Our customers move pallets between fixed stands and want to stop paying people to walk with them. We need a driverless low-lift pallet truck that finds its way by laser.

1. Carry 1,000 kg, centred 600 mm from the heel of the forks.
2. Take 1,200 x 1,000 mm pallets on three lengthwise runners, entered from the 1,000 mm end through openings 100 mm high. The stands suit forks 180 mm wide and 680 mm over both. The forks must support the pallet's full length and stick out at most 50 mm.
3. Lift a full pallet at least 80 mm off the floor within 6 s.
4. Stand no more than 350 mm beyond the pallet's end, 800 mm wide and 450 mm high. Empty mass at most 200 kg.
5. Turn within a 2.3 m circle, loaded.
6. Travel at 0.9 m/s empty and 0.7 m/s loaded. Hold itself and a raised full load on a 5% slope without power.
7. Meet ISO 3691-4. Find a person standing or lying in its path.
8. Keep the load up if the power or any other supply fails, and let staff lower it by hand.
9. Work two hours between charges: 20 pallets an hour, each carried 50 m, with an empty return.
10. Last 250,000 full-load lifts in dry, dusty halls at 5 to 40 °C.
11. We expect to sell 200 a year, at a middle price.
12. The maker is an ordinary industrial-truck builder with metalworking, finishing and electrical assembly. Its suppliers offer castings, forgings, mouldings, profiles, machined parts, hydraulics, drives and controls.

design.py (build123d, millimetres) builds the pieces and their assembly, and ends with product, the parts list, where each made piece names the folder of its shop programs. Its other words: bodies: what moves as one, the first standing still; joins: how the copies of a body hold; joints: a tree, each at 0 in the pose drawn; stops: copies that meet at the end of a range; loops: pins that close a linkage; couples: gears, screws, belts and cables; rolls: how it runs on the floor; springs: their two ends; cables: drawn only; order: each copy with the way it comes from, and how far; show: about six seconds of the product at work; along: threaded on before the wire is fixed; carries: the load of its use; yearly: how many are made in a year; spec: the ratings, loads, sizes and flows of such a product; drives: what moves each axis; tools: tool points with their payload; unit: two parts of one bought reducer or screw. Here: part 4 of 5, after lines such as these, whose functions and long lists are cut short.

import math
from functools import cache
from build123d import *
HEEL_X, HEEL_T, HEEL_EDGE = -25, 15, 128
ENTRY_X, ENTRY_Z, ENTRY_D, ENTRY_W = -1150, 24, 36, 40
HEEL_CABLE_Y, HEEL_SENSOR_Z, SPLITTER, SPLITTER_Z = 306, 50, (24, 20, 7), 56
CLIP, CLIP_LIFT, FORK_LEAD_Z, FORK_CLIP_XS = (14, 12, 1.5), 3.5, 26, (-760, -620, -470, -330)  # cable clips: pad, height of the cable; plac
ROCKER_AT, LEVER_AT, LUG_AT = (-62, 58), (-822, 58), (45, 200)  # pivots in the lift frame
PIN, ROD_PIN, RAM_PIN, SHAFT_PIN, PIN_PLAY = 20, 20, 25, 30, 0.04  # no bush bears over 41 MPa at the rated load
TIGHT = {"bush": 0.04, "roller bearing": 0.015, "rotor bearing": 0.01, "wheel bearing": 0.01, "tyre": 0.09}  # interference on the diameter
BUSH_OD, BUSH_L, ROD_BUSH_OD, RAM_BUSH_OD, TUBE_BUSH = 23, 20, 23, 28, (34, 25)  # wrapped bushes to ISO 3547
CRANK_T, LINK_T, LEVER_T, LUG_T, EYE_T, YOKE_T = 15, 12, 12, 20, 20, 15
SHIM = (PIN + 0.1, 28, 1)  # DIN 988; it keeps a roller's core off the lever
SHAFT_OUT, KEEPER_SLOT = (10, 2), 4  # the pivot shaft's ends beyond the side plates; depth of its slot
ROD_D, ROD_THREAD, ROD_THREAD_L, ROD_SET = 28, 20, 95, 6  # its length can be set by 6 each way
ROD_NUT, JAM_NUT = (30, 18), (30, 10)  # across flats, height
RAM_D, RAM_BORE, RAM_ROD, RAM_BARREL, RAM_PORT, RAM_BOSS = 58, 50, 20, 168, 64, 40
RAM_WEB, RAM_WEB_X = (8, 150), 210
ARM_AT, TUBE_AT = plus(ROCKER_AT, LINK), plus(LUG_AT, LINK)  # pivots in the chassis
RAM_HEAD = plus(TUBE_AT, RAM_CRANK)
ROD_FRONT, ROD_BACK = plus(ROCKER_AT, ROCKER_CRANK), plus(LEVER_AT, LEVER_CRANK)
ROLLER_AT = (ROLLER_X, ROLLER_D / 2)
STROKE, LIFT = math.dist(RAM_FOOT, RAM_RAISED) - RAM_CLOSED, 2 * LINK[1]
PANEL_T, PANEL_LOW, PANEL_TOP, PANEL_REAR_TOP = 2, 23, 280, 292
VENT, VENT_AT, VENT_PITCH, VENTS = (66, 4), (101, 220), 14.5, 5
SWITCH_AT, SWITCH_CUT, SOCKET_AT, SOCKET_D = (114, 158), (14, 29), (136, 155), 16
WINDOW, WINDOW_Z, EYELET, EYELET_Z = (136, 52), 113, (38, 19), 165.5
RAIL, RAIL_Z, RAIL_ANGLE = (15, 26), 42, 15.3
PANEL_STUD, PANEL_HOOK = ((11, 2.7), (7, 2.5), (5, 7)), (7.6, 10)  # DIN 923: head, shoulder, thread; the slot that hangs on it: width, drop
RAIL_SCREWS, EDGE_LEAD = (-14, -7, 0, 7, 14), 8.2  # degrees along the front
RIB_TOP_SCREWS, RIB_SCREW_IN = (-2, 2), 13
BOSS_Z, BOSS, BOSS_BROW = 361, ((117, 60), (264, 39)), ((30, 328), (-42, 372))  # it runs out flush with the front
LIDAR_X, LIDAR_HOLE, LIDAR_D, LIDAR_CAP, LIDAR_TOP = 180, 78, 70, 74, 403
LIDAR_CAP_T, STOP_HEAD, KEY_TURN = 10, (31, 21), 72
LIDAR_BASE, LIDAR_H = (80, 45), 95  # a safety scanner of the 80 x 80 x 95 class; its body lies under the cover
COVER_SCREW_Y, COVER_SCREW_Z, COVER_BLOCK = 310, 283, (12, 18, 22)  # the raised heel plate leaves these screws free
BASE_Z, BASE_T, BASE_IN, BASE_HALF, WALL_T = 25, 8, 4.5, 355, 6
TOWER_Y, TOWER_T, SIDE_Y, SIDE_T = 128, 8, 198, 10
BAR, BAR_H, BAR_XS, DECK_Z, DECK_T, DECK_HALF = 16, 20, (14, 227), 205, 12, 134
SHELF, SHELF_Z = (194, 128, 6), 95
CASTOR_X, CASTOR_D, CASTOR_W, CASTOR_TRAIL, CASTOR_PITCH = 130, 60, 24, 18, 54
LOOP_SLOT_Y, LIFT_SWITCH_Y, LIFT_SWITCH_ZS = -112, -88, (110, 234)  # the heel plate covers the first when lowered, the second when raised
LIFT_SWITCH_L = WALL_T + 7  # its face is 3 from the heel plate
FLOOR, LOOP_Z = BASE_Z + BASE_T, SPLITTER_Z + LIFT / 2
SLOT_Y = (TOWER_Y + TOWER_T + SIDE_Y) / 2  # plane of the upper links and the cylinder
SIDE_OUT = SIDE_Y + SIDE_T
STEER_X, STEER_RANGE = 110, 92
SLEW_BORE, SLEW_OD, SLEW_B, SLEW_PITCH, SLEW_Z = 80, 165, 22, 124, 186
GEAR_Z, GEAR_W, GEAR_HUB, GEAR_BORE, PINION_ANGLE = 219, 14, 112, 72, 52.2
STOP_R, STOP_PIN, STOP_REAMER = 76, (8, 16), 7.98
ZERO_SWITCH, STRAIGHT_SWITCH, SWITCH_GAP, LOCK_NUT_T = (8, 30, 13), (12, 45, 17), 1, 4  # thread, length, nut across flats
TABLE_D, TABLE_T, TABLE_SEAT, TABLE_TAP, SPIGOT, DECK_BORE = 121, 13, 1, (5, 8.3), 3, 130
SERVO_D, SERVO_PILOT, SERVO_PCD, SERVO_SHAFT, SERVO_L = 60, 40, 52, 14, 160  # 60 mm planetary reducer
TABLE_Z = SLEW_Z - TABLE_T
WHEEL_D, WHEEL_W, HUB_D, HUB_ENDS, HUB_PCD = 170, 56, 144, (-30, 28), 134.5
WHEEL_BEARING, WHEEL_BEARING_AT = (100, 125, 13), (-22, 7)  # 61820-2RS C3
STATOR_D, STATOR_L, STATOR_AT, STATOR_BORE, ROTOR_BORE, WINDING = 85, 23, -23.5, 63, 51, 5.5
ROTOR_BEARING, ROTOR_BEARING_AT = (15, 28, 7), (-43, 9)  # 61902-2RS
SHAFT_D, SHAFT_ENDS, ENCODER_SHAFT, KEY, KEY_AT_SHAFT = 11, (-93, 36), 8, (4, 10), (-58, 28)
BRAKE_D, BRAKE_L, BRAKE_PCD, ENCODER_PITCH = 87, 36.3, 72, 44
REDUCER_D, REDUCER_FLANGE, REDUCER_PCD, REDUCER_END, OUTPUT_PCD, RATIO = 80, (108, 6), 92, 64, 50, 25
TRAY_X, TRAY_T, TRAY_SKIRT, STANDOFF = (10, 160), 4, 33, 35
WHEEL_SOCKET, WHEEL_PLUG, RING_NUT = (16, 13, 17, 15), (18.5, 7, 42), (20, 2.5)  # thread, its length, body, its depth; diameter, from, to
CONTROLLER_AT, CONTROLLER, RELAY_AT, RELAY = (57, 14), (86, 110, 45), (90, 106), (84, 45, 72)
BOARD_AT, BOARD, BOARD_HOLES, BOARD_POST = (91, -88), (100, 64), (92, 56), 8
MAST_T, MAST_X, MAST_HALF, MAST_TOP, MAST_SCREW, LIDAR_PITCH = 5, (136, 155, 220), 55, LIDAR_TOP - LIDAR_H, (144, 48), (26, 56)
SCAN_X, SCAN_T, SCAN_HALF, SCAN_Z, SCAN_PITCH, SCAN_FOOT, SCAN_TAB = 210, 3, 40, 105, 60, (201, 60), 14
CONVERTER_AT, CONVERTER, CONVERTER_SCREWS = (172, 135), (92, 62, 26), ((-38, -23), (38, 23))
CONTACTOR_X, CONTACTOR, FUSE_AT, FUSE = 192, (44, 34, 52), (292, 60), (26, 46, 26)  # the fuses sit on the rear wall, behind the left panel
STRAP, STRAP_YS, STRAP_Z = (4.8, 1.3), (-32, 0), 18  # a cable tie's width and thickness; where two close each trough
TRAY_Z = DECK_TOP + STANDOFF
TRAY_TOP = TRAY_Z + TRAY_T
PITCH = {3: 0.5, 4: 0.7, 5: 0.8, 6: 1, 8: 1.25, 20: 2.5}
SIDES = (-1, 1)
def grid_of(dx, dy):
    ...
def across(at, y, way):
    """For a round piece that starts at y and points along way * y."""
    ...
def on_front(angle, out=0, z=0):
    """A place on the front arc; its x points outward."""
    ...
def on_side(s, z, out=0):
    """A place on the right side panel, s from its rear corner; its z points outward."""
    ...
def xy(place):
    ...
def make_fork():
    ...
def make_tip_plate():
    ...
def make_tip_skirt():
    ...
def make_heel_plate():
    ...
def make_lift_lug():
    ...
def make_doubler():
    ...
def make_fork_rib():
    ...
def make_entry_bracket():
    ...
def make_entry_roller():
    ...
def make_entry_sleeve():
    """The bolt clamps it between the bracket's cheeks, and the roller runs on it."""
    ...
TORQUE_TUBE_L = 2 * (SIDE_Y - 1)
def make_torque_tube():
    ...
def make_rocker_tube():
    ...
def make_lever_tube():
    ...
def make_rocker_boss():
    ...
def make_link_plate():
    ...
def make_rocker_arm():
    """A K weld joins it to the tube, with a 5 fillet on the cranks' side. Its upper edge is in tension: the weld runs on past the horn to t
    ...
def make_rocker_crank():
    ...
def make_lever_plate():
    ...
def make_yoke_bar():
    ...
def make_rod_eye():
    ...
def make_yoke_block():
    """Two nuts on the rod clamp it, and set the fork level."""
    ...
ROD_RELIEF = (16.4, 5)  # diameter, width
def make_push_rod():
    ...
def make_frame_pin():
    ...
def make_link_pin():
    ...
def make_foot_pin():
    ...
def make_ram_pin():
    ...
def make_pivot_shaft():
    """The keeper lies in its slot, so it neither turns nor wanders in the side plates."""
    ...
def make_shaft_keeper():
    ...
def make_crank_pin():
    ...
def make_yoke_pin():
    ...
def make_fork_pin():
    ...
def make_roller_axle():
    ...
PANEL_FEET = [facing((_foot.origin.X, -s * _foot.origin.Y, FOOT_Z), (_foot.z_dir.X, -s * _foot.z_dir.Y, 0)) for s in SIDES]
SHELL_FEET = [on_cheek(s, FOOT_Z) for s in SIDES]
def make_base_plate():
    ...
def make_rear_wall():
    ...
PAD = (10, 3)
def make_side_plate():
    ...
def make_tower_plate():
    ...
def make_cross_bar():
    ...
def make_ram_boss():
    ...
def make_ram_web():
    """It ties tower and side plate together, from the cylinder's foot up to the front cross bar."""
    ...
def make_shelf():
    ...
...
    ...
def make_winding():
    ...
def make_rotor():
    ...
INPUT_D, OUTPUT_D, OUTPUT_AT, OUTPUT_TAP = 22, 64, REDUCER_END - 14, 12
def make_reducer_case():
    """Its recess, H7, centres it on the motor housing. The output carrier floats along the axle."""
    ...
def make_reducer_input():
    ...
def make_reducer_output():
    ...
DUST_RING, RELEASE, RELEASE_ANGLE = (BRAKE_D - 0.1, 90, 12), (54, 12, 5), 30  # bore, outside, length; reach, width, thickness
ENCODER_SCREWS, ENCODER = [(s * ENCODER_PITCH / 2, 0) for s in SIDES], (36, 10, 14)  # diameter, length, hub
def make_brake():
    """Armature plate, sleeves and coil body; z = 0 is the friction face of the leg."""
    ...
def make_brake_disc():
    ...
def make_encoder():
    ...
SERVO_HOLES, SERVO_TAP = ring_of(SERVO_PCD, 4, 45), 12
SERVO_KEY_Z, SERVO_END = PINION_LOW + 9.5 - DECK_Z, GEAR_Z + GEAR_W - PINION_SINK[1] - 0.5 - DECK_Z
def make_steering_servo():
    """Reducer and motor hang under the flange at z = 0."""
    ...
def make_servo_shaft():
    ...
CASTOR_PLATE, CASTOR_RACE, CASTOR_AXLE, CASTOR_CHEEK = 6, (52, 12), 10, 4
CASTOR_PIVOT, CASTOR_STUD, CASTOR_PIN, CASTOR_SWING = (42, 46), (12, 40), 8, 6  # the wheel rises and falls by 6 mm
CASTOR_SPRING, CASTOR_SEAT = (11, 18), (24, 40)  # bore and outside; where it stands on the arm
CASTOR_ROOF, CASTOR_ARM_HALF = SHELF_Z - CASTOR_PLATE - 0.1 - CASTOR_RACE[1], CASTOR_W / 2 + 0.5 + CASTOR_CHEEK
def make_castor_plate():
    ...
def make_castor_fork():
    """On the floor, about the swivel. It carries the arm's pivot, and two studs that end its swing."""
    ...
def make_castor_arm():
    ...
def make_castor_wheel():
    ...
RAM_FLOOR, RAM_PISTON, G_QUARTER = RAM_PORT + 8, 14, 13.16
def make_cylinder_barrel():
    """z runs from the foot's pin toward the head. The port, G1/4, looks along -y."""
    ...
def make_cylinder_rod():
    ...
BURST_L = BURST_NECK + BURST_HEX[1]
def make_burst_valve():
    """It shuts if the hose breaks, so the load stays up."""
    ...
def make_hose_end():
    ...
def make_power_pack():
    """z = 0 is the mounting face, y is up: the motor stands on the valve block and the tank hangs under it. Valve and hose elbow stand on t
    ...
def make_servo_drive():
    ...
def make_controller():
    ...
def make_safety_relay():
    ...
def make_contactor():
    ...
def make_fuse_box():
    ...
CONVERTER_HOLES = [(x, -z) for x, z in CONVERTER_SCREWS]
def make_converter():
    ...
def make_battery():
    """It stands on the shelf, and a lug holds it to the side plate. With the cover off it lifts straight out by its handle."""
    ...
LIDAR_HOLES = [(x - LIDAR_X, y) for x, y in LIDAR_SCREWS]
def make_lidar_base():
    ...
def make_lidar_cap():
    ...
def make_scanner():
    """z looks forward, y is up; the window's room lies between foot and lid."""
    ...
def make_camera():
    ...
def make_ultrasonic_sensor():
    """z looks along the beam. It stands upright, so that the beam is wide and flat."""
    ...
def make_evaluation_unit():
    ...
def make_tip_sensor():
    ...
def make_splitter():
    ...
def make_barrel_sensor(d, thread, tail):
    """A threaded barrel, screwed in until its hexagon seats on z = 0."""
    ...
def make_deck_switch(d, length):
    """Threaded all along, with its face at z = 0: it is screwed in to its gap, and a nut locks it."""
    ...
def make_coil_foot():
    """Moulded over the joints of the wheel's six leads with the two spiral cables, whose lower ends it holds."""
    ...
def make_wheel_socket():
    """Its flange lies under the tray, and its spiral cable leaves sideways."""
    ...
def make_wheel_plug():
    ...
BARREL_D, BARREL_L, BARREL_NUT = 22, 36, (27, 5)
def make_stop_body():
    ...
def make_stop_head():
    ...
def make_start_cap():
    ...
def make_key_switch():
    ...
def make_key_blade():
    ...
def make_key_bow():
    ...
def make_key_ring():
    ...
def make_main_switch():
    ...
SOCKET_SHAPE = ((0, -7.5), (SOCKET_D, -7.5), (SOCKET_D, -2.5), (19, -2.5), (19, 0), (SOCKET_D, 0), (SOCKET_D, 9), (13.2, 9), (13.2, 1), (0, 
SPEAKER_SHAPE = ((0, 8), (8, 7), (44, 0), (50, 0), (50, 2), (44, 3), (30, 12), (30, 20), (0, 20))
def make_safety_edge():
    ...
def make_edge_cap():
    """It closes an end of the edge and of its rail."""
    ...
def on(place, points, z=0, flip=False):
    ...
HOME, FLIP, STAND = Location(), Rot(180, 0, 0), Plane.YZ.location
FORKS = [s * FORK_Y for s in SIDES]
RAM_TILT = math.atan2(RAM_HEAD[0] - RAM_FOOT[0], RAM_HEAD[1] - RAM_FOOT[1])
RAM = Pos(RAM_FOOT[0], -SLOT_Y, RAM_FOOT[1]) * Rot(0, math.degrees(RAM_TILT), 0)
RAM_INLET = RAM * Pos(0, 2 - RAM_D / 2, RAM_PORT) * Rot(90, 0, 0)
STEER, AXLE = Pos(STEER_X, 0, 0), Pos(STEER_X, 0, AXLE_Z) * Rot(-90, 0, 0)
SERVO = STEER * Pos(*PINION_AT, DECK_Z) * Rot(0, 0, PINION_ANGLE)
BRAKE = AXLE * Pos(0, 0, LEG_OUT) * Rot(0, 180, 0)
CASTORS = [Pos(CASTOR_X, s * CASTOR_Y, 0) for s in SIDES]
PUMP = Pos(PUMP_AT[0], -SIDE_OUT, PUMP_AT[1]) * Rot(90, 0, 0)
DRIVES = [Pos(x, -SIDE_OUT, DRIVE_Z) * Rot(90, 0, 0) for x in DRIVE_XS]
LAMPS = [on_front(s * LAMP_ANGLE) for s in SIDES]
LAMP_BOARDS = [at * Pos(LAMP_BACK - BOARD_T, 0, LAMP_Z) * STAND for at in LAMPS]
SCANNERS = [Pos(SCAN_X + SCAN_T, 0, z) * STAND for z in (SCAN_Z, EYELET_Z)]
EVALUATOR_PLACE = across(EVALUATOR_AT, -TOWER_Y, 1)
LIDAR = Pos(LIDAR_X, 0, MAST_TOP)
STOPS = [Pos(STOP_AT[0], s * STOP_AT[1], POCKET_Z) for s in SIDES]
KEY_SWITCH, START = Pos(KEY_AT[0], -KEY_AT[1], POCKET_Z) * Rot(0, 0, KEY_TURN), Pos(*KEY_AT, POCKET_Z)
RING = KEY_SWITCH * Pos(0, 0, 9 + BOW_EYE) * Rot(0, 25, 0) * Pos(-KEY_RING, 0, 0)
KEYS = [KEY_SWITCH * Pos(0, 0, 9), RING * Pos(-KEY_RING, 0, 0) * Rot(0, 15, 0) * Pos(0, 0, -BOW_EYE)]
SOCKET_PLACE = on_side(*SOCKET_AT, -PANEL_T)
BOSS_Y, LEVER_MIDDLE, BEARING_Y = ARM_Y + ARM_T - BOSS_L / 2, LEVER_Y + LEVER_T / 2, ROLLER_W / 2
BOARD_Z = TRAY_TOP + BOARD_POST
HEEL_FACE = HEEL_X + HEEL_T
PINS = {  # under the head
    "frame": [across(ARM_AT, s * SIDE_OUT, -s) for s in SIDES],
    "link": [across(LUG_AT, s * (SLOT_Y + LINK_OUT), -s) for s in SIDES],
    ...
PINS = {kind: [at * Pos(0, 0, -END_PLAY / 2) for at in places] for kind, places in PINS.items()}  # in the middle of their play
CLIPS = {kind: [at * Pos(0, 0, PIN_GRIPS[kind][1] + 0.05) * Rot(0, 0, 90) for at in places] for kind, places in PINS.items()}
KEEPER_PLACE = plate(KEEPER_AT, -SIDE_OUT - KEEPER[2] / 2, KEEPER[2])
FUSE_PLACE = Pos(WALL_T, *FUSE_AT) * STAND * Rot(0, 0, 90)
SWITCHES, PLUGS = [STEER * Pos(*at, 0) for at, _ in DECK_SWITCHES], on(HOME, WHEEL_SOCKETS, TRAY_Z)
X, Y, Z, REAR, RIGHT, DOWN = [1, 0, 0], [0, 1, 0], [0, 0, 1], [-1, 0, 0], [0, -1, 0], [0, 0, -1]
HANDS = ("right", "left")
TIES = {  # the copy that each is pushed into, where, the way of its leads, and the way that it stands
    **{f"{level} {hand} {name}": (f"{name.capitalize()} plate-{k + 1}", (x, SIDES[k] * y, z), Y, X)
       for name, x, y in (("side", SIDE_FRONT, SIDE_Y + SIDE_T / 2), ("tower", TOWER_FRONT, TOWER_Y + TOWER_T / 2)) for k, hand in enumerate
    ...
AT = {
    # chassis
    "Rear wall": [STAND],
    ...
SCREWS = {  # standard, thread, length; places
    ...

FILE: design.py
    "Shell foot screw": (("ISO7380", 4, 10), SHELL_FEET),
    "Shell top screw": (("ISO7380", 5, 12), [on_front(a, -RIB_SCREW_IN, LAMP_FLOOR) for a in RIB_TOP_SCREWS]),
    "Panel foot screw": (("ISO7380", 4, 10), PANEL_FEET),
    "Cover screw": (("ISO7380", 5, 16), [Pos(0, s * COVER_SCREW_Y, COVER_SCREW_Z) * Rot(0, -90, 0) for s in SIDES]),
    "Top screw": (("ISO7380", 4, 10), on(HOME, [xy(at) for at in AT["Cover post"]], BOSS_Z)),
}
AT |= {name: places for name, (_, places) in SCREWS.items()}
AT["Bridge tie"] = [bridge * Pos(0, y, 0) for bridge in AT["Cable bridge"] for y in STRAP_YS]
AT["Lamp board screw"] = [at for board in LAMP_BOARDS for at in on(board, LAMP_BOARD_HOLES, 0, True)]


def screw(name):
    return make_screw(*SCREWS[name][0])


if __name__ == "__main__":
    bush, slew = make_ring(PIN, BUSH_OD + TIGHT["bush"], BUSH_L), STEER * Pos(0, 0, SLEW_Z)
    assembly = Compound(children=[
        Pos(0, 0, BASE_Z) * make_base_plate(),  # Base plate-1
        *[at * make_rear_wall() for at in AT["Rear wall"]],  # Rear wall
        *[at * make_side_plate() for at in AT["Side plate"]],  # Side plate
        *[at * make_tower_plate() for at in AT["Tower plate"]],  # Tower plate
        *[at * make_cross_bar() for at in AT["Cross bar"]],  # Cross bar
        *[at * make_shelf() for at in AT["Shelf"]],  # Shelf
        *[at * make_ram_boss() for at in AT["Ram boss"]],  # Ram boss
        Pos(RAM_WEB_X, -SLOT_Y, FLOOR) * make_ram_web(),  # Ram web-1
        *[at * make_castor_plate() for at in AT["Castor plate"]],  # Castor plate
        *[at * make_castor_fork() for at in CASTORS],  # Castor fork
        *[at * make_castor_arm() for at in CASTORS],  # Castor arm
        *[at * make_ring(*CASTOR_SPRING, CASTOR_ROOF - CASTOR_SEAT[1]) for at in AT["Castor spring"]],  # Castor spring
        *[at * make_castor_wheel() for at in AT["Castor wheel"]],  # Castor wheel
        Pos(HEEL_X, 0, 0) * STAND * make_heel_plate(),  # Heel plate-1
        *[at * make_fork() for at in AT["Fork"]],  # Fork
        *[at * make_tip_plate() for at in AT["Tip plate"]],  # Tip plate
        *[at * make_tip_skirt() for at in AT["Fork"]],  # Tip skirt
        *[at * make_lift_lug() for at in AT["Lift lug"]],  # Lift lug
        *[at * make_doubler() for at in AT["Doubler"]],  # Doubler
        *[at * make_fork_rib() for at in AT["Fork rib"]],  # Fork rib
        *[at * make_entry_bracket() for at in AT["Entry bracket"]],  # Entry bracket
        *[at * make_entry_roller() for at in AT["Entry roller"]],  # Entry roller
        *[at * make_entry_sleeve() for at in AT["Entry sleeve"]],  # Entry sleeve
        *[at * make_nut(8, 13, 6.8, 2.4) for at in AT["Entry nut"]],  # Entry nut
        *[at * make_tip_sensor() for at in AT["Tip sensor"]],  # Tip sensor
        Pos(HEEL_FACE, 0, HEEL_SENSOR_Z) * STAND * make_barrel_sensor(12, HEEL_T - 1, 5),  # Pallet sensor-1
        Pos(HEEL_FACE, LOOP_SLOT_Y, SPLITTER_Z) * STAND * make_splitter(),  # Junction box-1
        *[at * bush for at in AT["Lug bush"]],  # Lug bush
        *[at * make_fork_pin() for at in AT["Fork pin"]],  # Fork pin
        *[at * make_cable_clip() for at in AT["Cable clip"]],  # Cable clip
        across(TUBE_AT, -TORQUE_TUBE_L / 2, 1) * make_torque_tube(),  # Torque tube-1
        *[at * make_link_plate() for at in AT["Link plate"]],  # Link plate
        *[at * make_ring(SHAFT_PIN, TUBE_BUSH[0] + TIGHT["bush"], TUBE_BUSH[1]) for at in AT["Tube bush"]],  # Tube bush
        *[at * make_rocker_tube() for at in AT["Rocker tube"]],  # Rocker tube
        *[at * make_rocker_arm() for at in AT["Rocker arm"]],  # Rocker arm
        *[at * make_rocker_boss() for at in AT["Rocker boss"]],  # Rocker boss
        *[at * make_rocker_crank() for at in AT["Rocker crank"]],  # Rocker crank
        *[at * bush for at in AT["Rocker bush"]],  # Rocker bush
        *[at * make_lever_tube() for at in AT["Lever tube"]],  # Lever tube
        *[at * make_lever_plate() for at in AT["Lever plate"]],  # Lever plate
        *[at * bush for at in AT["Lever bush"]],  # Lever bush
        *[at * make_roller_axle() for at in AT["Roller axle"]],  # Roller axle
        *[at * make_roller_core() for at in AT["Roller"]],  # Roller core
        *[at * make_roller_tread() for at in AT["Roller"]],  # Roller tread
        *[at * make_ring(*ROLLER_BEARING[:2], ROLLER_BEARING[3]) for at in AT["Roller bearing"]],  # Roller inner ring
        *[at * make_ring(ROLLER_BEARING[1] + 0.1, *ROLLER_BEARING[2:]) for at in AT["Roller bearing"]],  # Roller outer ring
        *[at * make_ring(*SHIM) for at in AT["Roller shim"]],  # Roller shim
        *[at * make_roller_spacer() for at in AT["Roller spacer"]],  # Roller spacer
        *[at * make_yoke_bar() for at in AT["Yoke bar"]],  # Yoke bar
        *[at * make_yoke_block() for at in AT["Yoke block"]],  # Yoke block
        *[at * make_ring(ROD_PIN, ROD_BUSH_OD + TIGHT["bush"], YOKE_T) for at in AT["Yoke bush"]],  # Yoke bush
        *[at * make_push_rod() for at in AT["Push rod"]],  # Push rod
        *[at * make_nut(ROD_THREAD, *ROD_NUT) for at in AT["Rod nut"]],  # Rod nut
        *[at * make_nut(ROD_THREAD, *JAM_NUT) for at in AT["Jam nut"]],  # Jam nut
        *[at * make_rod_eye() for at in AT["Rod eye"]],  # Rod eye
        *[at * make_ring(ROD_PIN, ROD_BUSH_OD + TIGHT["bush"], EYE_T) for at in AT["Eye bush"]],  # Eye bush
        *[at * make_frame_pin() for at in PINS["frame"]],  # Frame pin
        *[at * make_link_pin() for at in PINS["link"]],  # Link pin

        *[at * make_foot_pin() for at in PINS["foot"]],  # Foot pin
        *[at * make_ram_pin() for at in PINS["ram"]],  # Ram pin
        across(TUBE_AT, -SIDE_OUT - SHAFT_OUT[0], 1) * make_pivot_shaft(),  # Pivot shaft-1
        KEEPER_PLACE * make_shaft_keeper(),  # Shaft keeper-1
        *[at * make_crank_pin() for at in PINS["crank"]],  # Crank pin
        *[at * make_yoke_pin() for at in PINS["yoke"]],  # Yoke pin
        *[at * make_circlip(PIN) for at in CLIPS["frame"]],  # Frame clip
        *[at * make_circlip(PIN) for at in CLIPS["link"]],  # Link clip
        *[at * make_circlip(RAM_PIN) for at in CLIPS["foot"]],  # Foot clip
        *[at * make_circlip(RAM_PIN) for at in CLIPS["ram"]],  # Ram clip
        *[at * make_circlip(ROD_PIN) for at in CLIPS["crank"]],  # Crank clip
        *[at * make_circlip(ROD_PIN) for at in CLIPS["yoke"]],  # Yoke clip
        RAM * make_cylinder_barrel(),  # Cylinder barrel-1
        RAM * make_cylinder_rod(),  # Cylinder rod-1
        *[at * make_ring(RAM_PIN, RAM_BUSH_OD + TIGHT["bush"], BUSH_L) for at in AT["Ram bush"]],  # Ram bush
        RAM_INLET * make_burst_valve(),  # Burst valve-1
        RAM_INLET * Pos(0, 0, BURST_L) * make_hose_end(),  # Hose end-1
        PUMP * make_power_pack(),  # Power pack-1
        STEER * Pos(0, 0, DECK_Z) * make_deck(),  # Deck-1
        slew * make_slewing_ring(True),  # Slewing outer ring-1
        slew * make_slewing_ring(False),  # Slewing inner ring-1
        STEER * Pos(0, 0, GEAR_Z) * make_steering_gear(),  # Steering gear-1
        STEER * Pos(*polar(STOP_R, STOP_ANGLE), DECK_Z + SLEW_SINK) * make_dowel_pin(),  # Stop pin-1
        SWITCHES[0] * Pos(0, 0, GEAR_Z - SWITCH_GAP) * make_deck_switch(*ZERO_SWITCH[:2]),  # Zero switch-1
        SWITCHES[0] * Pos(0, 0, DECK_Z - LOCK_NUT_T) * make_nut(*ZERO_SWITCH[::2], LOCK_NUT_T),  # Zero nut-1
        SWITCHES[1] * Pos(0, 0, GEAR_Z - SWITCH_GAP) * make_deck_switch(*STRAIGHT_SWITCH[:2]),  # Straight switch-1
        SWITCHES[1] * Pos(0, 0, DECK_Z - LOCK_NUT_T) * make_nut(*STRAIGHT_SWITCH[::2], LOCK_NUT_T),  # Straight nut-1
        SERVO * make_steering_servo(),  # Steering servo-1
        SERVO * make_servo_shaft(),  # Steering servo shaft-1
        SERVO * Pos(SERVO_SHAFT / 2 - 3, 0, SERVO_KEY_Z) * Rot(0, 90, 0) * make_key(PINION_KEY[0], 16),  # Pinion key-1
        SERVO * Pos(0, 0, GEAR_Z - DECK_Z) * make_pinion(),  # Pinion-1
        SERVO * Pos(0, 0, SERVO_END + 0.5) * make_ring(5.3, 15, 1),  # Pinion washer-1
        STEER * Pos(0, 0, TABLE_Z) * make_turntable(),  # Turntable-1
        slew * Pos(0, 0, SPIGOT) * make_coil_foot(),  # Coil foot-1
        AXLE * make_wheel_leg(),  # Wheel leg-1
        AXLE * make_lead_seal(),  # Lead seal-1
        AXLE * make_motor_housing(),  # Motor housing-1
        AXLE * Pos(0, 0, STATOR_AT) * make_stator(),  # Motor stator-1
        *[at * make_winding() for at in AT["Motor winding"]],  # Motor winding
        AXLE * Pos(0, 0, STATOR_AT - 2) * make_rotor(),  # Motor rotor-1
        AXLE * make_rotor_shaft(),  # Rotor shaft-1
        *[at * make_bearing_ring(*ROTOR_BEARING, False) for at in AT["Rotor bearing"]],  # Rotor inner ring
        *[at * make_bearing_ring(*ROTOR_BEARING, True) for at in AT["Rotor bearing"]],  # Rotor outer ring
        AXLE * Pos(0, 0, ROTOR_BEARING_AT[1] + ROTOR_BEARING[2]) * make_wave_washer(),  # Wave washer-1
        *[at * make_key(*KEY) for at in AT["Shaft key"]],  # Shaft key
        AXLE * make_reducer_case(),  # Reducer case-1
        AXLE * make_reducer_input(),  # Reducer input-1
        AXLE * make_reducer_output(),  # Reducer output-1
        *[at * make_bearing_ring(*WHEEL_BEARING, False) for at in AT["Wheel bearing"]],  # Wheel inner ring
        *[at * make_bearing_ring(*WHEEL_BEARING, True) for at in AT["Wheel bearing"]],  # Wheel outer ring
        AXLE * make_wheel_hub(),  # Wheel hub-1
        AXLE * Pos(0, 0, -WHEEL_W / 2) * make_ring(HUB_D, TYRE_BAND, WHEEL_W),  # Tyre band-1
        AXLE * make_tyre(),  # Tyre-1
        AXLE * make_drive_cap(),  # Drive cap-1
        BRAKE * make_brake(),  # Brake-1
        BRAKE * make_brake_disc(),  # Brake disc-1
        BRAKE * make_ring(*DUST_RING),  # Dust ring-1
        BRAKE * Pos(0, 0, BRAKE_L) * make_encoder(),  # Encoder-1
        BRAKE * Pos(0, 0, BRAKE_L + 0.2) * make_ring(ENCODER_SHAFT + 0.03, ENCODER[2], ENCODER[1] - 2),  # Encoder hub-1
        HOME * make_battery(),  # Battery-1
        Pos(CONTACTOR_X, SLOT_Y, FLOOR) * make_contactor(),  # Contactor-1
        FUSE_PLACE * make_fuse_box(),  # Fuse box-1
        across(CONVERTER_AT, TOWER_Y + TOWER_T, 1) * make_converter(),  # Converter-1
        *[at * make_servo_drive() for at in DRIVES],  # Servo drive
        *[at * make_barrel_sensor(12, LIFT_SWITCH_L, 18) for at in AT["Lift switch"]],  # Lift switch
        *[at * make_standoff(5) for at in AT["Tray standoff"]],  # Tray standoff
        Pos(0, 0, TRAY_Z) * make_tray(),  # Tray-1
        *[at * make_grommet() for at in AT["Grommet"]],  # Grommet
        PLUGS[0] * make_wheel_socket(),  # Power socket-1
        PLUGS[1] * make_wheel_socket(),  # Signal socket-1
        *[at * make_ring(WHEEL_SOCKET[0], *RING_NUT) for at in AT["Ring nut"]],  # Ring nut
        PLUGS[0] * make_wheel_plug(),  # Power plug-1
        PLUGS[1] * make_wheel_plug(),  # Signal plug-1
        *[at * make_cable_bridge() for at in AT["Cable bridge"]],  # Cable bridge
        *[at * make_bridge_tie() for at in AT["Bridge tie"]],  # Bridge tie
        *[at * make_harness_tie() for at in AT["Harness tie"]],  # Harness tie
        Pos(*CONTROLLER_AT, TRAY_TOP) * make_controller(),  # Controller-1
        Pos(*RELAY_AT, TRAY_TOP) * make_safety_relay(),  # Safety relay-1
        *[at * make_standoff(3) for at in AT["Board standoff"]],  # Board standoff
        Pos(*BOARD_AT, BOARD_Z) * make_interface_board(),  # Interface board-1
        HOME * make_lidar_bracket(),  # Lidar bracket-1
        LIDAR * make_lidar_base(),  # Lidar base-1
        LIDAR * Pos(0, 0, LIDAR_BASE[1]) * make_ring(LIDAR_D - 6, LIDAR_D, LIDAR_TOP - LIDAR_CAP_T - MAST_TOP - LIDAR_BASE[1]),  # Lidar window-1
        Pos(LIDAR_X, 0, LIDAR_TOP - LIDAR_CAP_T) * make_lidar_cap(),  # Lidar cap-1
        HOME * make_scanner_bracket(),  # Scanner bracket-1
        SCANNERS[0] * make_scanner(),  # Scanner-1
        Pos(SCAN_X + SCAN_T + 21, 0, WINDOW_Z - 18) * make_ring(28, 34, 36),  # Scanner window-1
        SCANNERS[1] * make_camera(),  # Camera-1
        *[at * make_sensor_holder() for at in AT["Sensor holder"]],  # Sensor holder
        *[at * make_ultrasonic_sensor() for at in AT["Ultrasonic sensor"]],  # Ultrasonic sensor
        EVALUATOR_PLACE * make_evaluation_unit(),  # Evaluation unit-1
        HOME * make_front_shell(),  # Front shell-1
        *[at * make_shell_rib() for at in AT["Shell rib"]],  # Shell rib
        HOME * make_bumper_rail(),  # Bumper rail-1
        HOME * make_safety_edge(),  # Safety edge-1
        *[at * make_edge_cap() for at in AT["Edge cap"]],  # Edge cap
        on_front(EDGE_LEAD, T_SLOT[0], RAIL_Z) * Rot(0, -90, 0) * make_ring(3.2, 5, 14),  # Lead grommet-1
        LAMPS[0] * make_right_lamp(),  # Right lamp-1
        LAMPS[1] * make_left_lamp(),  # Left lamp-1
        LAMPS[0] * make_right_lens(),  # Right lens-1
        LAMPS[1] * make_left_lens(),  # Left lens-1
        *[at * make_lamp_board() for at in LAMP_BOARDS],  # Lamp board
        *[at * make_tapping_screw() for at in AT["Lamp board screw"]],  # Lamp board screw
        HOME * make_right_panel(),  # Right panel-1
        HOME * make_left_panel(),  # Left panel-1
        on_side(*SWITCH_AT) * make_main_switch(),  # Main switch-1
        SOCKET_PLACE * make_round(*SOCKET_SHAPE),  # Charging socket-1
        SOCKET_PLACE * Pos(0, 0, PANEL_T) * make_nut(SOCKET_D, 18, 2.5),  # Socket nut-1
        on_side(*VENT_AT, -PANEL_T) * FLIP * make_round(*SPEAKER_SHAPE),  # Speaker-1
        HOME * make_top_cover(),  # Top cover-1
        *[at * make_cover_block() for at in AT["Cover block"]],  # Cover block
        *[at * make_round((5, 0), (6, 0), (6, -12), (5, -12)) for at in AT["Cover insert"]],  # Cover insert
        *[at * make_cover_post() for at in AT["Cover post"]],  # Cover post
        *[at * make_round((0, 0), (PAD[0], 0), (PAD[0] - 1.6, -PAD[1]), (0, -PAD[1])) for at in AT["Cover pad"]],  # Cover pad
        *[at * make_stop_body() for at in STOPS],  # Stop button
        *[at * make_stop_head() for at in STOPS],  # Stop head
        KEY_SWITCH * make_key_switch(),  # Key switch-1
        *[at * make_key_blade() for at in KEYS],  # Key blade
        *[at * make_key_bow() for at in KEYS],  # Key bow
        RING * make_key_ring(),  # Key ring-1
        START * make_stop_body(),  # Start button-1
        START * make_start_cap(),  # Start cap-1
        *[at * make_nut(BARREL_D, *BARREL_NUT) for at in AT["Control nut"]],  # Control nut
        *[at * screw("Rib screw") for at in AT["Rib screw"]],  # Rib screw
        *[at * screw("Pin set screw") for at in AT["Pin set screw"]],  # Pin set screw
        *[at * screw("Axle set screw") for at in AT["Axle set screw"]],  # Axle set screw
        *[at * screw("Entry bolt") for at in AT["Entry bolt"]],  # Entry bolt
        *[at * screw("Entry screw") for at in AT["Entry screw"]],  # Entry screw
        *[at * screw("Sensor screw") for at in AT["Sensor screw"]],  # Sensor screw
        *[at * screw("Castor screw") for at in AT["Castor screw"]],  # Castor screw
        *[at * screw("Deck screw") for at in AT["Deck screw"]],  # Deck screw
        *[at * screw("Slewing screw") for at in AT["Slewing screw"]],  # Slewing screw
        *[at * screw("Gear screw") for at in AT["Gear screw"]],  # Gear screw
        *[at * screw("Servo screw") for at in AT["Servo screw"]],  # Servo screw
        *[at * screw("Pinion screw") for at in AT["Pinion screw"]],  # Pinion screw
        *[at * screw("Housing screw") for at in AT["Housing screw"]],  # Housing screw
        *[at * screw("Reducer screw") for at in AT["Reducer screw"]],  # Reducer screw
        *[at * screw("Hub screw") for at in AT["Hub screw"]],  # Hub screw
        *[at * screw("Output screw") for at in AT["Output screw"]],  # Output screw
        *[at * screw("Brake screw") for at in AT["Brake screw"]],  # Brake screw
        *[at * screw("Encoder screw") for at in AT["Encoder screw"]],  # Encoder screw
        *[at * screw("Pump screw") for at in AT["Pump screw"]],  # Pump screw
        *[at * screw("Drive screw") for at in AT["Drive screw"]],  # Drive screw
        *[at * screw("Battery screw") for at in AT["Battery screw"]],  # Battery screw
        *[at * screw("Converter screw") for at in AT["Converter screw"]],  # Converter screw
        *[at * screw("Contactor screw") for at in AT["Contactor screw"]],  # Contactor screw
        *[at * screw("Tray screw") for at in AT["Tray screw"]],  # Tray screw
        *[at * screw("Box screw") for at in AT["Box screw"]],  # Box screw
        *[at * screw("Fuse screw") for at in AT["Fuse screw"]],  # Fuse screw
        *[at * screw("Keeper screw") for at in AT["Keeper screw"]],  # Keeper screw
        *[at * screw("Coil screw") for at in AT["Coil screw"]],  # Coil screw
        *[at * screw("Bridge screw") for at in AT["Bridge screw"]],  # Bridge screw
        *[at * screw("Board screw") for at in AT["Board screw"]],  # Board screw
        *[at * screw("Mast screw") for at in AT["Mast screw"]],  # Mast screw
        *[at * screw("Lidar screw") for at in AT["Lidar screw"]],  # Lidar screw
        *[at * screw("Post screw") for at in AT["Post screw"]],  # Post screw
        *[at * screw("Scanner screw") for at in AT["Scanner screw"]],  # Scanner screw
        *[at * screw("Holder screw") for at in AT["Holder screw"]],  # Holder screw
        *[at * screw("Evaluation unit screw") for at in AT["Evaluation unit screw"]],  # Evaluation unit screw
        *[at * screw("Bracket screw") for at in AT["Bracket screw"]],  # Bracket screw
        *[at * screw("Rail screw") for at in AT["Rail screw"]],  # Rail screw
        *[at * screw("Lamp screw") for at in AT["Lamp screw"]],  # Lamp screw
        *[at * screw("Shell foot screw") for at in AT["Shell foot screw"]],  # Shell foot screw
        *[at * screw("Shell top screw") for at in AT["Shell top screw"]],  # Shell top screw
        *[at * make_panel_screw() for at in AT["Panel screw"]],  # Panel screw
        *[at * screw("Panel foot screw") for at in AT["Panel foot screw"]],  # Panel foot screw
        *[at * screw("Cover screw") for at in AT["Cover screw"]],  # Cover screw
        *[at * screw("Top screw") for at in AT["Top screw"]],  # Top screw
    ])


# ================================================================ the product
def copies(name, *numbers):
    """The copies of a piece that are named, or all of them."""
    return [f"{name}-{k}" for k in numbers or range(1, len(AT[name]) + 1)]


def half(side, **counts):
    """The right (0) or left (1) fork's copies, from how many each fork has."""
    return [f"{name.replace('_', ' ')}-{side * n + k + 1}" for name, n in counts.items() for k in range(n)]


def point(place, x=0, y=0, z=0):
    return [round(v, 3) for v in (place * Pos(x, y, z)).position]


def thread(d, start, end, male=False, pitch=None):
    return {"male": male, "d": d, "pitch": pitch or PITCH[d], "from": list(start), "to": list(end)}


def threads(d, points, z, depth):
    return [thread(d, (x, y, z), (x, y, z + depth)) for x, y in points]


def made(material, finish, *names):
    return {name: {"folder": name.lower().replace(" ", "_"), "material": material, "finish": finish} for name in names}


def unit(bought, **parts):
    """The parts of one bought unit: (material, finish, grams), and threads if it has any."""
    return {name.replace("_", " "): {"bought": bought, "material": p[0], "finish": p[1], "grams": p[2]} | ({"threads": p[3]} if len(p) > 3 else {}) for name, p in parts.items()}


MILD, STRONG, TOUGH, ALLOY, STEEL = "mild steel S235", "structural steel S355", "alloy steel 42CrMo4", "aluminium 6061-T6", "steel"
FORK_PAINT, BLACK_PAINT, BLACK, BRIGHT = "#4a4038 paint", "#1d1b1c paint", "black plastic", "bright steel"
LINED = ("mild steel strip with woven PTFE lining", "tin-plated steel")
BUSH, CLIP_20, CLIP_25 = (*LINED, 15.2), ("spring steel", "blackened spring steel", 1.308), ("spring steel", "blackened spring steel", 1.9)
SOCKET_THREAD = [thread(WHEEL_SOCKET[0], (0, 0, 0), (0, 0, WHEEL_SOCKET[1]), True, 0.75)]
PLUG_THREAD = [thread(WHEEL_SOCKET[0], (0, 0, WHEEL_PLUG[1]), (0, 0, WHEEL_SOCKET[1]), pitch=0.75)]
BARREL_THREAD = [thread(BARREL_D, (0, 0, 0), (0, 0, -14), True, 1.5)]
RACE = ("bearing steel", "ground steel")

PIECES = (
    made(MILD, BLACK_PAINT, "Base plate", "Rear wall", "Side plate", "Tower plate", "Cross bar", "Shelf", "Ram boss", "Ram web", "Front shell", "Shell rib", "Right panel", "Left panel")
    | made(MILD, FORK_PAINT, "Fork", "Tip plate", "Tip skirt")
    | made(STRONG, FORK_PAINT, "Heel plate", "Lift lug", "Doubler")
    | made(STRONG, BLACK_PAINT, "Torque tube", "Link plate", "Rocker tube", "Rocker arm", "Rocker boss", "Rocker crank", "Lever tube", "Lever plate", "Yoke bar", "Yoke block", "Push rod", "Rod eye")
    | made(MILD, "zinc steel", "Fork rib", "Entry bracket", "Entry sleeve", "Tray", "Lidar bracket", "Cable bridge", "Shaft keeper")
    | made(MILD, "#2c8a55 paint", "Scanner bracket")
    | made(TOUGH, "ground steel", "Frame pin", "Link pin", "Foot pin", "Ram pin", "Crank pin", "Yoke pin", "Pivot shaft", "Roller axle")
    | made(TOUGH, "blackened steel", "Fork pin", "Steering gear", "Pinion")
    | made("steel C45", BRIGHT, "Rotor shaft")
    | made(STRONG, "blackened steel", "Deck", "Turntable", "Wheel leg", "Wheel hub")
    | made(ALLOY, "aluminium", "Motor housing", "Drive cap", "Cover post", "Roller spacer")
    | made("aluminium 6063-T6", "#e2cdb4 aluminium", "Bumper rail")
    | made("acetal (POM)", "#d9822b plastic", "Entry roller")
    | made("ABS", "#9fbfdc plastic", "Top cover")
    | made("ABS", BLACK, "Cover block")
    | made("PA12", "white plastic", "Right lamp", "Left lamp")
    | made("FR4", "green", "Interface board", "Lamp board")
    | made("acrylic", "#8f9cff plastic", "Right lens", "Left lens")
    | made("PA12", BLACK, "Sensor holder")
    | {name: {"bought": "{} M{}x{}".format(*size), "finish": "blackened steel" if name in ("Top screw", "Shell foot screw", "Panel foot screw") else "zinc steel"} for name, (size, _) in SCREWS.items()}
    | {"Lamp board screw": {"bought": "TAPPING 2.9x9.5"}, "Entry nut": {"bought": "ISO7040 M8"}, "Rod nut": {"bought": f"ISO4032 M{ROD_THREAD}"}, "Jam nut": {"bought": f"ISO4035 M{ROD_THREAD}"}}
    | {"Cover insert": {"bought": "INSERT M5x12"}, "Cover pad": {"bought": "FOOT 10x3"}}
    | {"Roller inner ring": {"bought": "BEARING 6204"}, "Roller outer ring": {"bought": "BEARING 6204"}}
    | unit("wrapped bush 20 x 23 x 20, woven PTFE lining, 120 MPa swinging", Lug_bush=BUSH, Rocker_bush=BUSH, Lever_bush=BUSH, Eye_bush=BUSH)
    | unit("wrapped bush 20 x 23 x 15, woven PTFE lining, 120 MPa swinging", Yoke_bush=(*LINED, 11.4))
    | unit("wrapped bush 25 x 28 x 20, woven PTFE lining, 120 MPa swinging", Ram_bush=(*LINED, 18.7))
    | unit("wrapped bush 30 x 34 x 25, woven PTFE lining, 120 MPa swinging", Tube_bush=(*LINED, 37.7))
    | unit("shaft circlip DIN 471 20 x 1.2, groove 19 x 1.3", Frame_clip=CLIP_20, Link_clip=CLIP_20, Crank_clip=CLIP_20, Yoke_clip=CLIP_20)
    | unit("shaft circlip DIN 471 25 x 1.2, groove 23.9 x 1.3", Foot_clip=CLIP_25, Ram_clip=CLIP_25)
    | unit("pan head screw with shoulder DIN 923 M5 x 2.5", Panel_screw=(STEEL, "blackened steel", 3.6, [thread(5, (0, 0, 0), (0, 0, -PANEL_STUD[2][1]), True)]))
    | unit("push-mount cable tie 4.8 x 160, fir-tree stem for a 5 mm hole, nylon", Harness_tie=("pa66", BLACK, 0.7))
    | unit("cable tie 4.8 x 200, nylon, 220 N", Bridge_tie=("pa66", BLACK, 1.2))
    | unit("hardened dowel pin 8 m6 x 16, steel, ISO 8734", Stop_pin=("hardened steel, 60 HRC", "ground steel", 6.31))
    | unit("wave spring washer for bearing 6001, 27.6 x 23 x 0.3, 40 N", Wave_washer=("spring steel", BRIGHT, 0.431))
    | unit("self-adhesive nylon clip for a 3 mm cable", Cable_clip=("pa66", BLACK, 0.4))
    | unit("shim ring 20 x 28 x 1, steel, DIN 988", Roller_shim=(STEEL, BRIGHT, 2.3))
    | unit("large or penny washer ISO7093 M5, 15 x 1, zinc steel", Pinion_washer=(STEEL, "zinc steel", 1.2))
    | unit("parallel key DIN6885 A 4 x 4 x 10, steel C45", Shaft_key=("steel C45", BRIGHT, 1.15))
    | unit("parallel key DIN6885 A 5 x 5 x 16, steel C45", Pinion_key=("steel C45", BRIGHT, 2.93))
    | unit("brass hexagon pillar M5 x 35, male-female", Tray_standoff=("brass", "brass", 16.2, [thread(5, (0, 0, 0), (0, 0, -8), True), *threads(5, [(0, 0)], STANDOFF, -10)]))
    | unit("brass hexagon pillar M3 x 8, male-female", Board_standoff=("brass", "brass", 1.78, [thread(3, (0, 0, 0), (0, 0, -6), True), *threads(3, [(0, 0)], BOARD_POST, -6)]))
    | unit("nylon snap-in grommet for a 20 mm hole, bore 16, 4 mm panel", Grommet=("PA6", BLACK, 1.1))
    | unit("rubber cable bush 5 x 3.2, 14 long", Lead_grommet=("rubber", "black rubber", 0.2))
    | unit("potted junction box, three sensor leads to one cable, with adhesive pad", Junction_box=("pa66", BLACK, 5))
    | unit("pallet truck load roller 80 x 70, polyurethane on steel, for two 6204, 700 kg", Roller_core=(STEEL, STEEL, 735), Roller_tread=("polyurethane", "#e08a1e plastic", 190))
    | unit("press-on tyre 170 x 56, bore 144, polyurethane on a steel band, 650 kg", Tyre_band=(STEEL, STEEL, 610), Tyre=("polyurethane", "#e08a1e plastic", 345))
    | unit(  # the springs take 220 N of the 1,030 N on the empty front axle, so the tyre always keeps the rest
        "sprung swing-arm swivel castor 60 x 24, polyurethane, tapped plate 70 x 70, 110 N as fitted, 6.5 N/mm, 6 mm up and down, 150 kg on its stop",
        Castor_plate=(STEEL, "zinc steel", 265, threads(6, grid_of(CASTOR_PITCH, CASTOR_PITCH), 0, -CASTOR_PLATE)), Castor_fork=(STEEL, "zinc steel", 370), Castor_arm=(STEEL, "zinc steel", 120),
        Castor_spring=("spring steel", "blackened spring steel", 30), Castor_wheel=("polyurethane on aluminium", "#e08a1e plastic", 130),
    )
    | unit("single-acting hydraulic cylinder 50/20 x 69, eyes 28 H7 for bushes, G1/4, rod side vented, 210 bar", Cylinder_barrel=(STEEL, BLACK_PAINT, 1830, [thread(G_QUARTER, (0, 2 - RAM_D / 2, RAM_PORT), (0, 14 - RAM_D / 2, RAM_PORT), pitch=1.337)]), Cylinder_rod=(STEEL, "chrome", 580))
    | unit("hose burst valve G1/4 in a long male-female body, 350 bar, shuts at 4 l/min", Burst_valve=(STEEL, "zinc steel", 60, [thread(G_QUARTER, (0, 0, 0), (0, 0, -10), True, 1.337), thread(G_QUARTER, (0, 0, BURST_L), (0, 0, BURST_L - 11), pitch=1.337)]))
    | unit("swaged hose end G1/4 with swivel, for DN4 hose, 250 bar", Hose_end=(STEEL, "zinc steel", 48, [thread(G_QUARTER, (0, 0, 0), (0, 0, -10), True, 1.337)]))
    | unit("hydraulic power pack 48 V 600 W, 1.8 l/min, relief valve set to 155 bar, with starter, check valve, pressure sensor, 24 V lowering valve with hand knob, and a pressure-compensated flow control of 2 l/min behind that valve", Power_pack=(STEEL, "#30363c paint", 3220))
    | unit("sealed crossed roller ring 80 x 165 x 22, both rings counterbored, static 50.9 kN", Slewing_outer_ring=(*RACE, 1479), Slewing_inner_ring=(*RACE, 1100))
    | unit("sealed ball bearing 61902-2RS, 15 x 28 x 7, 4.4 kN", Rotor_outer_ring=(*RACE, 8), Rotor_inner_ring=(*RACE, 8))
    | unit("sealed thin section ball bearing 61820-2RS C3, 100 x 125 x 13, 18.3 kN", Wheel_outer_ring=(*RACE, 142), Wheel_inner_ring=(*RACE, 165))
    | unit("servo motor 40 mm, 48 V 150 W 0.48 N m, with encoder and 50:1 planetary reducer, 60 mm", Steering_servo=(STEEL, BLACK_PAINT, 1550, threads(5, SERVO_HOLES, 0, -SERVO_TAP)), Steering_servo_shaft=(STEEL, BRIGHT, 60, threads(5, [(0, 0)], SERVO_END, -12.5)))
    | unit("frameless servo motor 85 x 23, delta winding, with Hall sensors, 48 V 18 A 700 W, 2.4 N m at 2,750 rpm, 6.7 N m peak", Motor_stator=("laminated silicon steel", STEEL, 290.6), Motor_winding=("copper, potted", "copper", 85), Motor_rotor=("steel ring with neodymium magnets", "nickel", 191.2))
    | unit("planetary reducer 25:1, 80 mm, pilot 50 H7, floating flange output, sealed, 80 N m, 160 N m peak", Reducer_case=(STEEL, "blackened steel", 1150), Reducer_input=(STEEL, BRIGHT, 70), Reducer_output=(STEEL, BRIGHT, 350, threads(6, OUTPUT_SCREWS, REDUCER_END, -OUTPUT_TAP)))
    | unit("spring-applied holding brake 87 mm with strong springs, 6 N m, 24 V 20 W, bore 11, hand release, tapped for an encoder", Brake=(MILD, "zinc steel", 840, threads(3, ENCODER_SCREWS, BRAKE_L, -8)), Brake_disc=("steel hub, aluminium disc with linings", "black linings", 80))
    | unit("rubber dust ring for an 87 mm spring brake", Dust_ring=("rubber", "black rubber", 6))
    | unit("silicone potting compound", Lead_seal=("silicone", "grey rubber", 3))
    | unit("hollow-shaft encoder 36 mm with clamp collar, 2,500 lines, 5 V", Encoder=("aluminium", BLACK, 22), Encoder_hub=("aluminium", "aluminium", 3))
    | unit("lithium iron phosphate battery 48 V 15 Ah, 40 A, 80 A for 10 s, with protection board, thermistor, CAN, fused charging port and handle", Battery=("steel case with cells", "#30363c paint", 6800))
    | unit("DC contactor 80 A, 24 V coil, with mirror contact and 47 ohm precharge resistor", Contactor=("pa66", BLACK, 240))
    | unit("fuse box with a slow 40 A and a 5 A fuse, 58 V", Fuse_box=("pa66", BLACK, 55))
    | unit("isolated DC converter 48 V to 24 V, 6 A", Converter=("aluminium", "aluminium", 290, threads(4, CONVERTER_HOLES, 0, 10)))
    | unit("servo drive 48 V, 25 A, 60 A peak, CAN, two-channel safe torque off, 24 V logic supply, encoder output", Servo_drive=("aluminium", "#30363c paint", 330))
    | unit("navigation controller 24 V 12 W, with Wi-Fi, CAN, Ethernet, USB, 24 V PNP inputs and outputs, and an analogue input", Controller=("aluminium", "aluminium", 520))
    | unit("configurable safety relay 24 V, 45 mm, PL e: two-channel inputs for contacts and OSSD, 8.2 kilohm edge input, feedback input, two speed inputs, field selection outputs, six safe outputs 2 A", Safety_relay=("pa66", "yellow plastic", 260))

    | unit("safety laser scanner 80 x 80 x 95, 24 V 6 W, type 3, PL d, 270 degrees, 5 m switched fields, two OSSDs, range data for navigation", Lidar_base=("aluminium", BLACK, 660, threads(4, LIDAR_HOLES, 0, 9)), Lidar_window=("PC", "#5a1216 plastic", 90), Lidar_cap=("PC", "#2a2320 plastic", 50))
    | unit("small time-of-flight obstacle lidar 5 V 2 W, 12 m, USB, not safety-rated", Scanner=("PC", BLACK, 110), Scanner_window=("PC", "#1f9a55 plastic", 20))
    | unit("ultrasonic safety sensor 27 x 13 x 21, 103 kHz, beam 34 x 10 degrees, protective field to 2 m, lead with M8 plug for its evaluation unit", Ultrasonic_sensor=("PBT, potted", BLACK, 20))
    | unit("evaluation unit for two ultrasonic safety sensors, 24 V 3.6 W, category 3, PL d, 100 ms, two switched fields, two OSSDs for each sensor", Evaluation_unit=("aluminium", "aluminium", 250))
    | unit("depth camera 5 V 2 W, USB", Camera=("aluminium", BLACK, 60))
    | unit("photoelectric sensor 24 V, PNP, 300 mm", Tip_sensor=("ABS", BLACK, 10))
    | unit("photoelectric sensor M12 x 1, short, 24 V, PNP", Pallet_sensor=("brass", "nickel", 16, [thread(12, (0, 0, 0), (0, 0, 1 - HEEL_T), True, 1)]))
    | unit("inductive switch M12 x 1, 24 V, PNP, 6 mm", Lift_switch=("brass", "nickel", 22, [thread(12, (0, 0, 0), (0, 0, -LIFT_SWITCH_L), True, 1)]))
    | unit("inductive switch M8 x 1, 24 V, PNP, 2 mm", Zero_switch=("brass", "nickel", 12, [thread(8, (0, 0, 0), (0, 0, -ZERO_SWITCH[1]), True, 1)]))
    | unit("inductive safety switch M12 x 1, 24 V, two OSSDs, PL d, 2 mm", Straight_switch=("brass", "nickel", 30, [thread(12, (0, 0, 0), (0, 0, -STRAIGHT_SWITCH[1]), True, 1)]))
    | unit("sensor lock nut M8 x 1", Zero_nut=("brass", "nickel", 3.2, [thread(8, (0, 0, 0), (0, 0, LOCK_NUT_T), pitch=1)]))
    | unit("sensor lock nut M12 x 1", Straight_nut=("brass", "nickel", 4.5, [thread(12, (0, 0, 0), (0, 0, LOCK_NUT_T), pitch=1)]))
    | unit("moulded cable junction of two PUR spiral cables, 3 x 2.5 mm2 and 14 screened cores", Coil_foot=("pa66", BLACK, 14))
    | unit("angled circular connector M16, 3 pins, keyed, panel, rear mount, 60 V, 25 A", Power_socket=("zinc alloy", "nickel", 22, SOCKET_THREAD))
    | unit("angled circular connector M16, 14 pins, keyed, panel, rear mount, 60 V, 3 A", Signal_socket=("zinc alloy", "nickel", 22, SOCKET_THREAD))
    | unit("circular cable plug M16, 3 pins, keyed, 60 V, 25 A", Power_plug=("zinc alloy", "nickel", 30, PLUG_THREAD))
    | unit("circular cable plug M16, 14 pins, keyed, 60 V, 3 A", Signal_plug=("zinc alloy", "nickel", 30, PLUG_THREAD))
    | unit("ring nut M16 x 0.75", Ring_nut=("brass", "nickel", 2.4, [thread(WHEEL_SOCKET[0], (0, 0, 0), (0, 0, RING_NUT[1]), pitch=0.75)]))
    | unit("safety edge 24 x 23 with T-foot, 8.2 kilohm, cut to length", Safety_edge=("rubber EPDM", "black rubber", 320))
    | unit("rubber end cap for a 24 x 23 safety edge and its rail", Edge_cap=("rubber EPDM", "black rubber", 5))
    | unit("rocker switch 32 x 17, 1-pole, 10 A, snap-in", Main_switch=("pa66", BLACK, 7))
    | unit("round charging socket 16 mm, 2 pins of 7 A and 4 of 2 A", Charging_socket=("zinc alloy", "#3a2a26 paint", 12, [thread(SOCKET_D, (0, 0, 0), (0, 0, 9), True, 1)]), Socket_nut=("brass", "#3a2a26 paint", 1.4, [thread(SOCKET_D, (0, 0, 0), (0, 0, 2.5), pitch=1)]))
    | unit("loudspeaker 50 mm, 8 ohm, 3 W, with adhesive gasket", Speaker=(STEEL, BLACK, 50))
    | unit("emergency stop button 22 mm, low 31 mm head, twist release, 2 NC", Stop_button=("pa66", BLACK, 28, BARREL_THREAD), Stop_head=("pa66", "#e0403a plastic", 8))
    | unit("key switch 22 mm, 1 NO, with two keys on a ring", Key_switch=("pa66", BLACK, 40, BARREL_THREAD), Key_blade=("nickel silver", "nickel", 2.5), Key_bow=("pa66", BLACK, 2), Key_ring=("spring steel", "nickel", 1.3))
    | unit("push button 22 mm, 1 NO, lit 24 V", Start_button=("pa66", BLACK, 26, BARREL_THREAD), Start_cap=("PC", "#2fd070 plastic", 4))
    | unit("panel nut M22 x 1.5", Control_nut=("pa66", BLACK, 2, [thread(BARREL_D, (0, 0, 0), (0, 0, BARREL_NUT[1]), pitch=1.5)]))
)
PIECES["Push rod"]["threads"] = [thread(ROD_THREAD, (0, 0, 0), (0, 0, ROD_THREAD_L - ROD_RELIEF[1]), True)]
PIECES["Wave washer"]["flexible"] = PIECES["Bridge tie"]["flexible"] = True

BODIES = {
    "chassis": ["Base plate-1"],
    "upper link": ["Torque tube-1", *copies("Link plate"), *copies("Tube bush"), *copies("Link pin", 1, 2), *copies("Link clip", 1, 2), "Ram pin-1", "Ram clip-1"],
    "lift frame": ["Heel plate-1", "Pallet sensor-1", "Junction box-1", *copies("Tip skirt", 1, 2)]
    + [c for n in ("Fork", "Tip plate", "Lift lug", "Doubler", "Fork rib", "Rib screw", "Entry bracket", "Entry sleeve", "Entry bolt", "Entry nut", "Entry screw", "Tip sensor", "Sensor screw", "Lug bush", "Fork pin", "Pin set screw", "Cable clip") for c in copies(n)],
    "barrel": ["Cylinder barrel-1", "Ram bush-1", "Burst valve-1", "Hose end-1"],
    "piston": ["Cylinder rod-1", "Ram bush-2"],
    "steered leg": ["Slewing inner ring-1", "Steering gear-1", "Turntable-1", "Coil foot-1", "Wheel leg-1", "Motor housing-1", "Motor stator-1", "Wave washer-1", "Lead seal-1", "Reducer case-1", "Brake-1", "Dust ring-1", "Encoder-1"]
    + [c for n in ("Motor winding", "Rotor outer ring", "Wheel inner ring") for c in copies(n, 1, 2)]
    + [c for n in ("Gear screw", "Coil screw", "Housing screw", "Reducer screw", "Brake screw", "Encoder screw") for c in copies(n)],
    "pinion": ["Pinion-1", "Steering servo shaft-1", "Pinion key-1", "Pinion washer-1", "Pinion screw-1"],
    "drive wheel": ["Wheel hub-1", "Tyre band-1", "Tyre-1", "Drive cap-1", "Reducer output-1", *copies("Wheel outer ring", 1, 2), *copies("Hub screw"), *copies("Output screw")],
    "rotor": ["Rotor shaft-1", "Motor rotor-1", "Reducer input-1", "Brake disc-1", "Encoder hub-1", *copies("Rotor inner ring", 1, 2), *copies("Shaft key")],
}


def hinge(name, fixed, moves, at, axis=Y, **more):
    return {"name": name, "type": "hinge", "on": fixed, "moves": moves, "at": list(at), "axis": axis, **more}


def pivot(at, y):
    return [at[0], y, at[1]]


JOINTS = [
    hinge("steering", "chassis", "steered leg", (STEER_X, 0, SLEW_Z), Z, range=[-STEER_RANGE, STEER_RANGE]),
    hinge("pinion", "chassis", "pinion", point(SERVO), Z),
    hinge("traction", "steered leg", "drive wheel", point(AXLE)),
    hinge("rotor", "steered leg", "rotor", point(AXLE)),
    hinge("cylinder foot", "chassis", "barrel", point(RAM)),
    {"name": "lift", "type": "slide", "on": "barrel", "moves": "piston", "at": point(RAM, z=RAM_BARREL), "axis": [math.sin(RAM_TILT), 0, math.cos(RAM_TILT)], "range": [0, STROKE]},
    hinge("upper link", "chassis", "upper link", pivot(TUBE_AT, 0)),
    hinge("lugs", "upper link", "lift frame", pivot(LUG_AT, 0)),
]
LOOPS = [{"between": ["upper link", "piston"], "at": pivot(RAM_HEAD, -SLOT_Y), "axis": Y}]
WELDS, PRESSED = [], []  # MIG fillet welds, and the rocker arms' K welds; bushes and bearings in their seats

for side, (hand, y) in enumerate(zip(HANDS, FORKS)):
    BODIES |= {
        f"{hand} rocker": half(side, Rocker_tube=1, Rocker_arm=1, Rocker_boss=1, Rocker_crank=2, Rocker_bush=4, Crank_pin=1, Crank_clip=1),
        f"{hand} rod": half(side, Push_rod=1, Rod_eye=2, Eye_bush=2, Rod_nut=1, Jam_nut=1, Yoke_block=1, Yoke_bar=2, Yoke_bush=2),
        f"{hand} lever": half(side, Lever_tube=1, Lever_plate=2, Lever_bush=2, Yoke_pin=1, Yoke_clip=1, Roller_axle=1, Axle_set_screw=2, Roller_shim=2, Roller_spacer=1, Roller_inner_ring=2),
        f"{hand} roller": half(side, Roller_core=1, Roller_tread=1, Roller_outer_ring=2),
        f"{hand} entry roller": half(side, Entry_roller=1),
        f"{hand} castor": half(side, Castor_fork=1, Castor_spring=1),
        f"{hand} castor arm": half(side, Castor_arm=1),
        f"{hand} castor wheel": half(side, Castor_wheel=1),
    }
    JOINTS += [
        hinge(f"{hand} rocker", "lift frame", f"{hand} rocker", pivot(ROCKER_AT, y)),
        hinge(f"{hand} rod", f"{hand} rocker", f"{hand} rod", pivot(ROD_FRONT, y)),
        hinge(f"{hand} lever", "lift frame", f"{hand} lever", pivot(LEVER_AT, y)),
        hinge(f"{hand} roller", f"{hand} lever", f"{hand} roller", pivot(ROLLER_AT, y)),
        hinge(f"{hand} entry roller", "lift frame", f"{hand} entry roller", (ENTRY_X, y, ENTRY_Z)),
        hinge(f"{hand} castor", "chassis", f"{hand} castor", point(CASTORS[side], z=SHELF_Z - CASTOR_PLATE), Z),
        hinge(f"{hand} castor arm", f"{hand} castor", f"{hand} castor arm", point(CASTORS[side], CASTOR_PIVOT[0], 0, CASTOR_PIVOT[1]), range=[-CASTOR_SWING, CASTOR_SWING]),  # it swings down only into a hollow of the floor
        hinge(f"{hand} castor wheel", f"{hand} castor arm", f"{hand} castor wheel", point(AT["Castor wheel"][side])),
    ]
    LOOPS += [
        {"between": ["chassis", f"{hand} rocker"], "at": pivot(ARM_AT, SIDES[side] * BOSS_Y), "axis": Y},
        {"between": [f"{hand} lever", f"{hand} rod"], "at": pivot(ROD_BACK, y), "axis": Y},
    ]
    for pairs, seams in (
        (WELDS, {
            "Base plate-1": half(side, Side_plate=1, Tower_plate=1), "Rear wall-1": half(side, Side_plate=1, Tower_plate=1, Shelf=1),
            f"Side plate-{side + 1}": half(side, Shelf=1), f"Tower plate-{side + 1}": copies("Cross bar"),
            "Heel plate-1": half(side, Fork=1, Lift_lug=1), f"Fork-{side + 1}": half(side, Tip_plate=1, Tip_skirt=1, Doubler=4), f"Tip plate-{side + 1}": half(side, Tip_skirt=1),
            "Torque tube-1": half(side, Link_plate=2), f"Rocker tube-{side + 1}": half(side, Rocker_arm=1, Rocker_crank=2), f"Rocker arm-{side + 1}": half(side, Rocker_boss=1),
            f"Lever tube-{side + 1}": half(side, Lever_plate=2), f"Yoke block-{side + 1}": half(side, Yoke_bar=2), f"Push rod-{side + 1}": half(side, Rod_eye=2),
            "Front shell-1": half(side, Shell_rib=1),
        }),
        (PRESSED, {
            "Torque tube-1": half(side, Tube_bush=1), f"Lift lug-{side + 1}": half(side, Lug_bush=1),
            f"Rocker tube-{side + 1}": half(side, Rocker_bush=4)[:2], f"Rocker boss-{side + 1}": half(side, Rocker_bush=4)[2:], f"Lever tube-{side + 1}": half(side, Lever_bush=2),
            f"Roller core-{side + 1}": half(side, Roller_outer_ring=2),
            "Rotor shaft-1": half(side, Rotor_inner_ring=1), "Wheel hub-1": half(side, Wheel_outer_ring=1),
        } | dict(zip(half(side, Yoke_bar=2, Rod_eye=2), ([c] for c in half(side, Yoke_bush=2, Eye_bush=2))))),
    ):
        pairs += [[a, b] for a, others in seams.items() for b in others]
WELDS += [["Base plate-1", "Rear wall-1"], ["Side plate-1", "Ram boss-1"], ["Tower plate-1", "Ram boss-2"], ["Turntable-1", "Wheel leg-1"]]
WELDS += [[c, "Ram web-1"] for c in ("Base plate-1", "Side plate-1", "Tower plate-1")]
PRESSED += [["Cylinder barrel-1", "Ram bush-1"], ["Cylinder rod-1", "Ram bush-2"], ["Brake-1", "Dust ring-1"], ["Wheel hub-1", "Tyre band-1"], ["Deck-1", "Stop pin-1"], ["Bumper rail-1", "Lead grommet-1"]]
PRESSED += [["Bumper rail-1", "Safety edge-1"]]  # its rubber foot is drawn along the T-slot, and stays by friction
PRESSED += [list(p) for p in zip(copies("Cover block"), copies("Cover insert"))]  # the knurled inserts are melted in
PRESSED += [[host, tie] for (host, *_), tie in zip(TIES.values(), copies("Harness tie"))]
TIED = [[f"Cable bridge-{side + 1}", tie] for side in (0, 1) for tie in half(side, Bridge_tie=2)]
GLUED = [["Motor housing-1", "Motor stator-1"], ["Rotor shaft-1", "Motor rotor-1"], ["Right panel-1", "Speaker-1"], ["Heel plate-1", "Junction box-1"]]  # retaining compound; adhesive gasket and pad
GLUED += [["Top cover-1", c] for c in copies("Cover block")] + [list(p) for p in zip(copies("Side plate"), copies("Cover pad"))]
GLUED += [["Wheel leg-1", "Lead seal-1"], ["Right lamp-1", "Right lens-1"], ["Left lamp-1", "Left lens-1"]] + [["Safety edge-1", c] for c in copies("Edge cap")]
GLUED += [list(p) for p in zip([fork for fork in copies("Fork") for _ in FORK_CLIP_XS] + ["Heel plate-1"] * len(AT["Cable clip"]), copies("Cable clip"))]
GLUED += [list(p) for p in zip(copies("Sensor holder"), copies("Ultrasonic sensor"))]  # neutral-cure silicone
CLAMPED = [["Rotor shaft-1", "Encoder hub-1"]]  # by the hub's own clamping screw, which is not drawn
SNAPPED = [["Right panel-1", "Main switch-1"], *[["Tray-1", c] for c in copies("Grommet")]]
SNAPPED += [[f"{kind.capitalize()} {piece}-{k + 1}" for piece in ("pin", "clip")] for kind, places in PINS.items() for k in range(len(places))]


# ---------------------------------------------------------------- order of assembly
def put(names, way=None, travel=0, **more):
    return {"put": [names] if isinstance(names, str) else list(names)} | ({"from": way, "travel": travel} if way else {}) | more


def group(name, *steps):
    return {"group": name, "steps": list(steps)}


def toward(place):
    return [round(v, 5) for v in Plane(place).z_dir]


def drive_in(name, *numbers):
    """Screws go in along their own axes."""
    ways = {}
    for k in numbers or range(1, len(AT[name]) + 1):
        ways.setdefault(tuple(toward(AT[name][k - 1])), []).append(f"{name}-{k}")
    return [put(names, list(way), (SCREWS[name][0][2] if name in SCREWS else 10) + 2) for way, names in ways.items()]


def press_in(name, *numbers, travel=BUSH_L + 4):
    return [put(f"{name}-{k}", [-v for v in toward(AT[name][k - 1])], travel) for k in numbers]
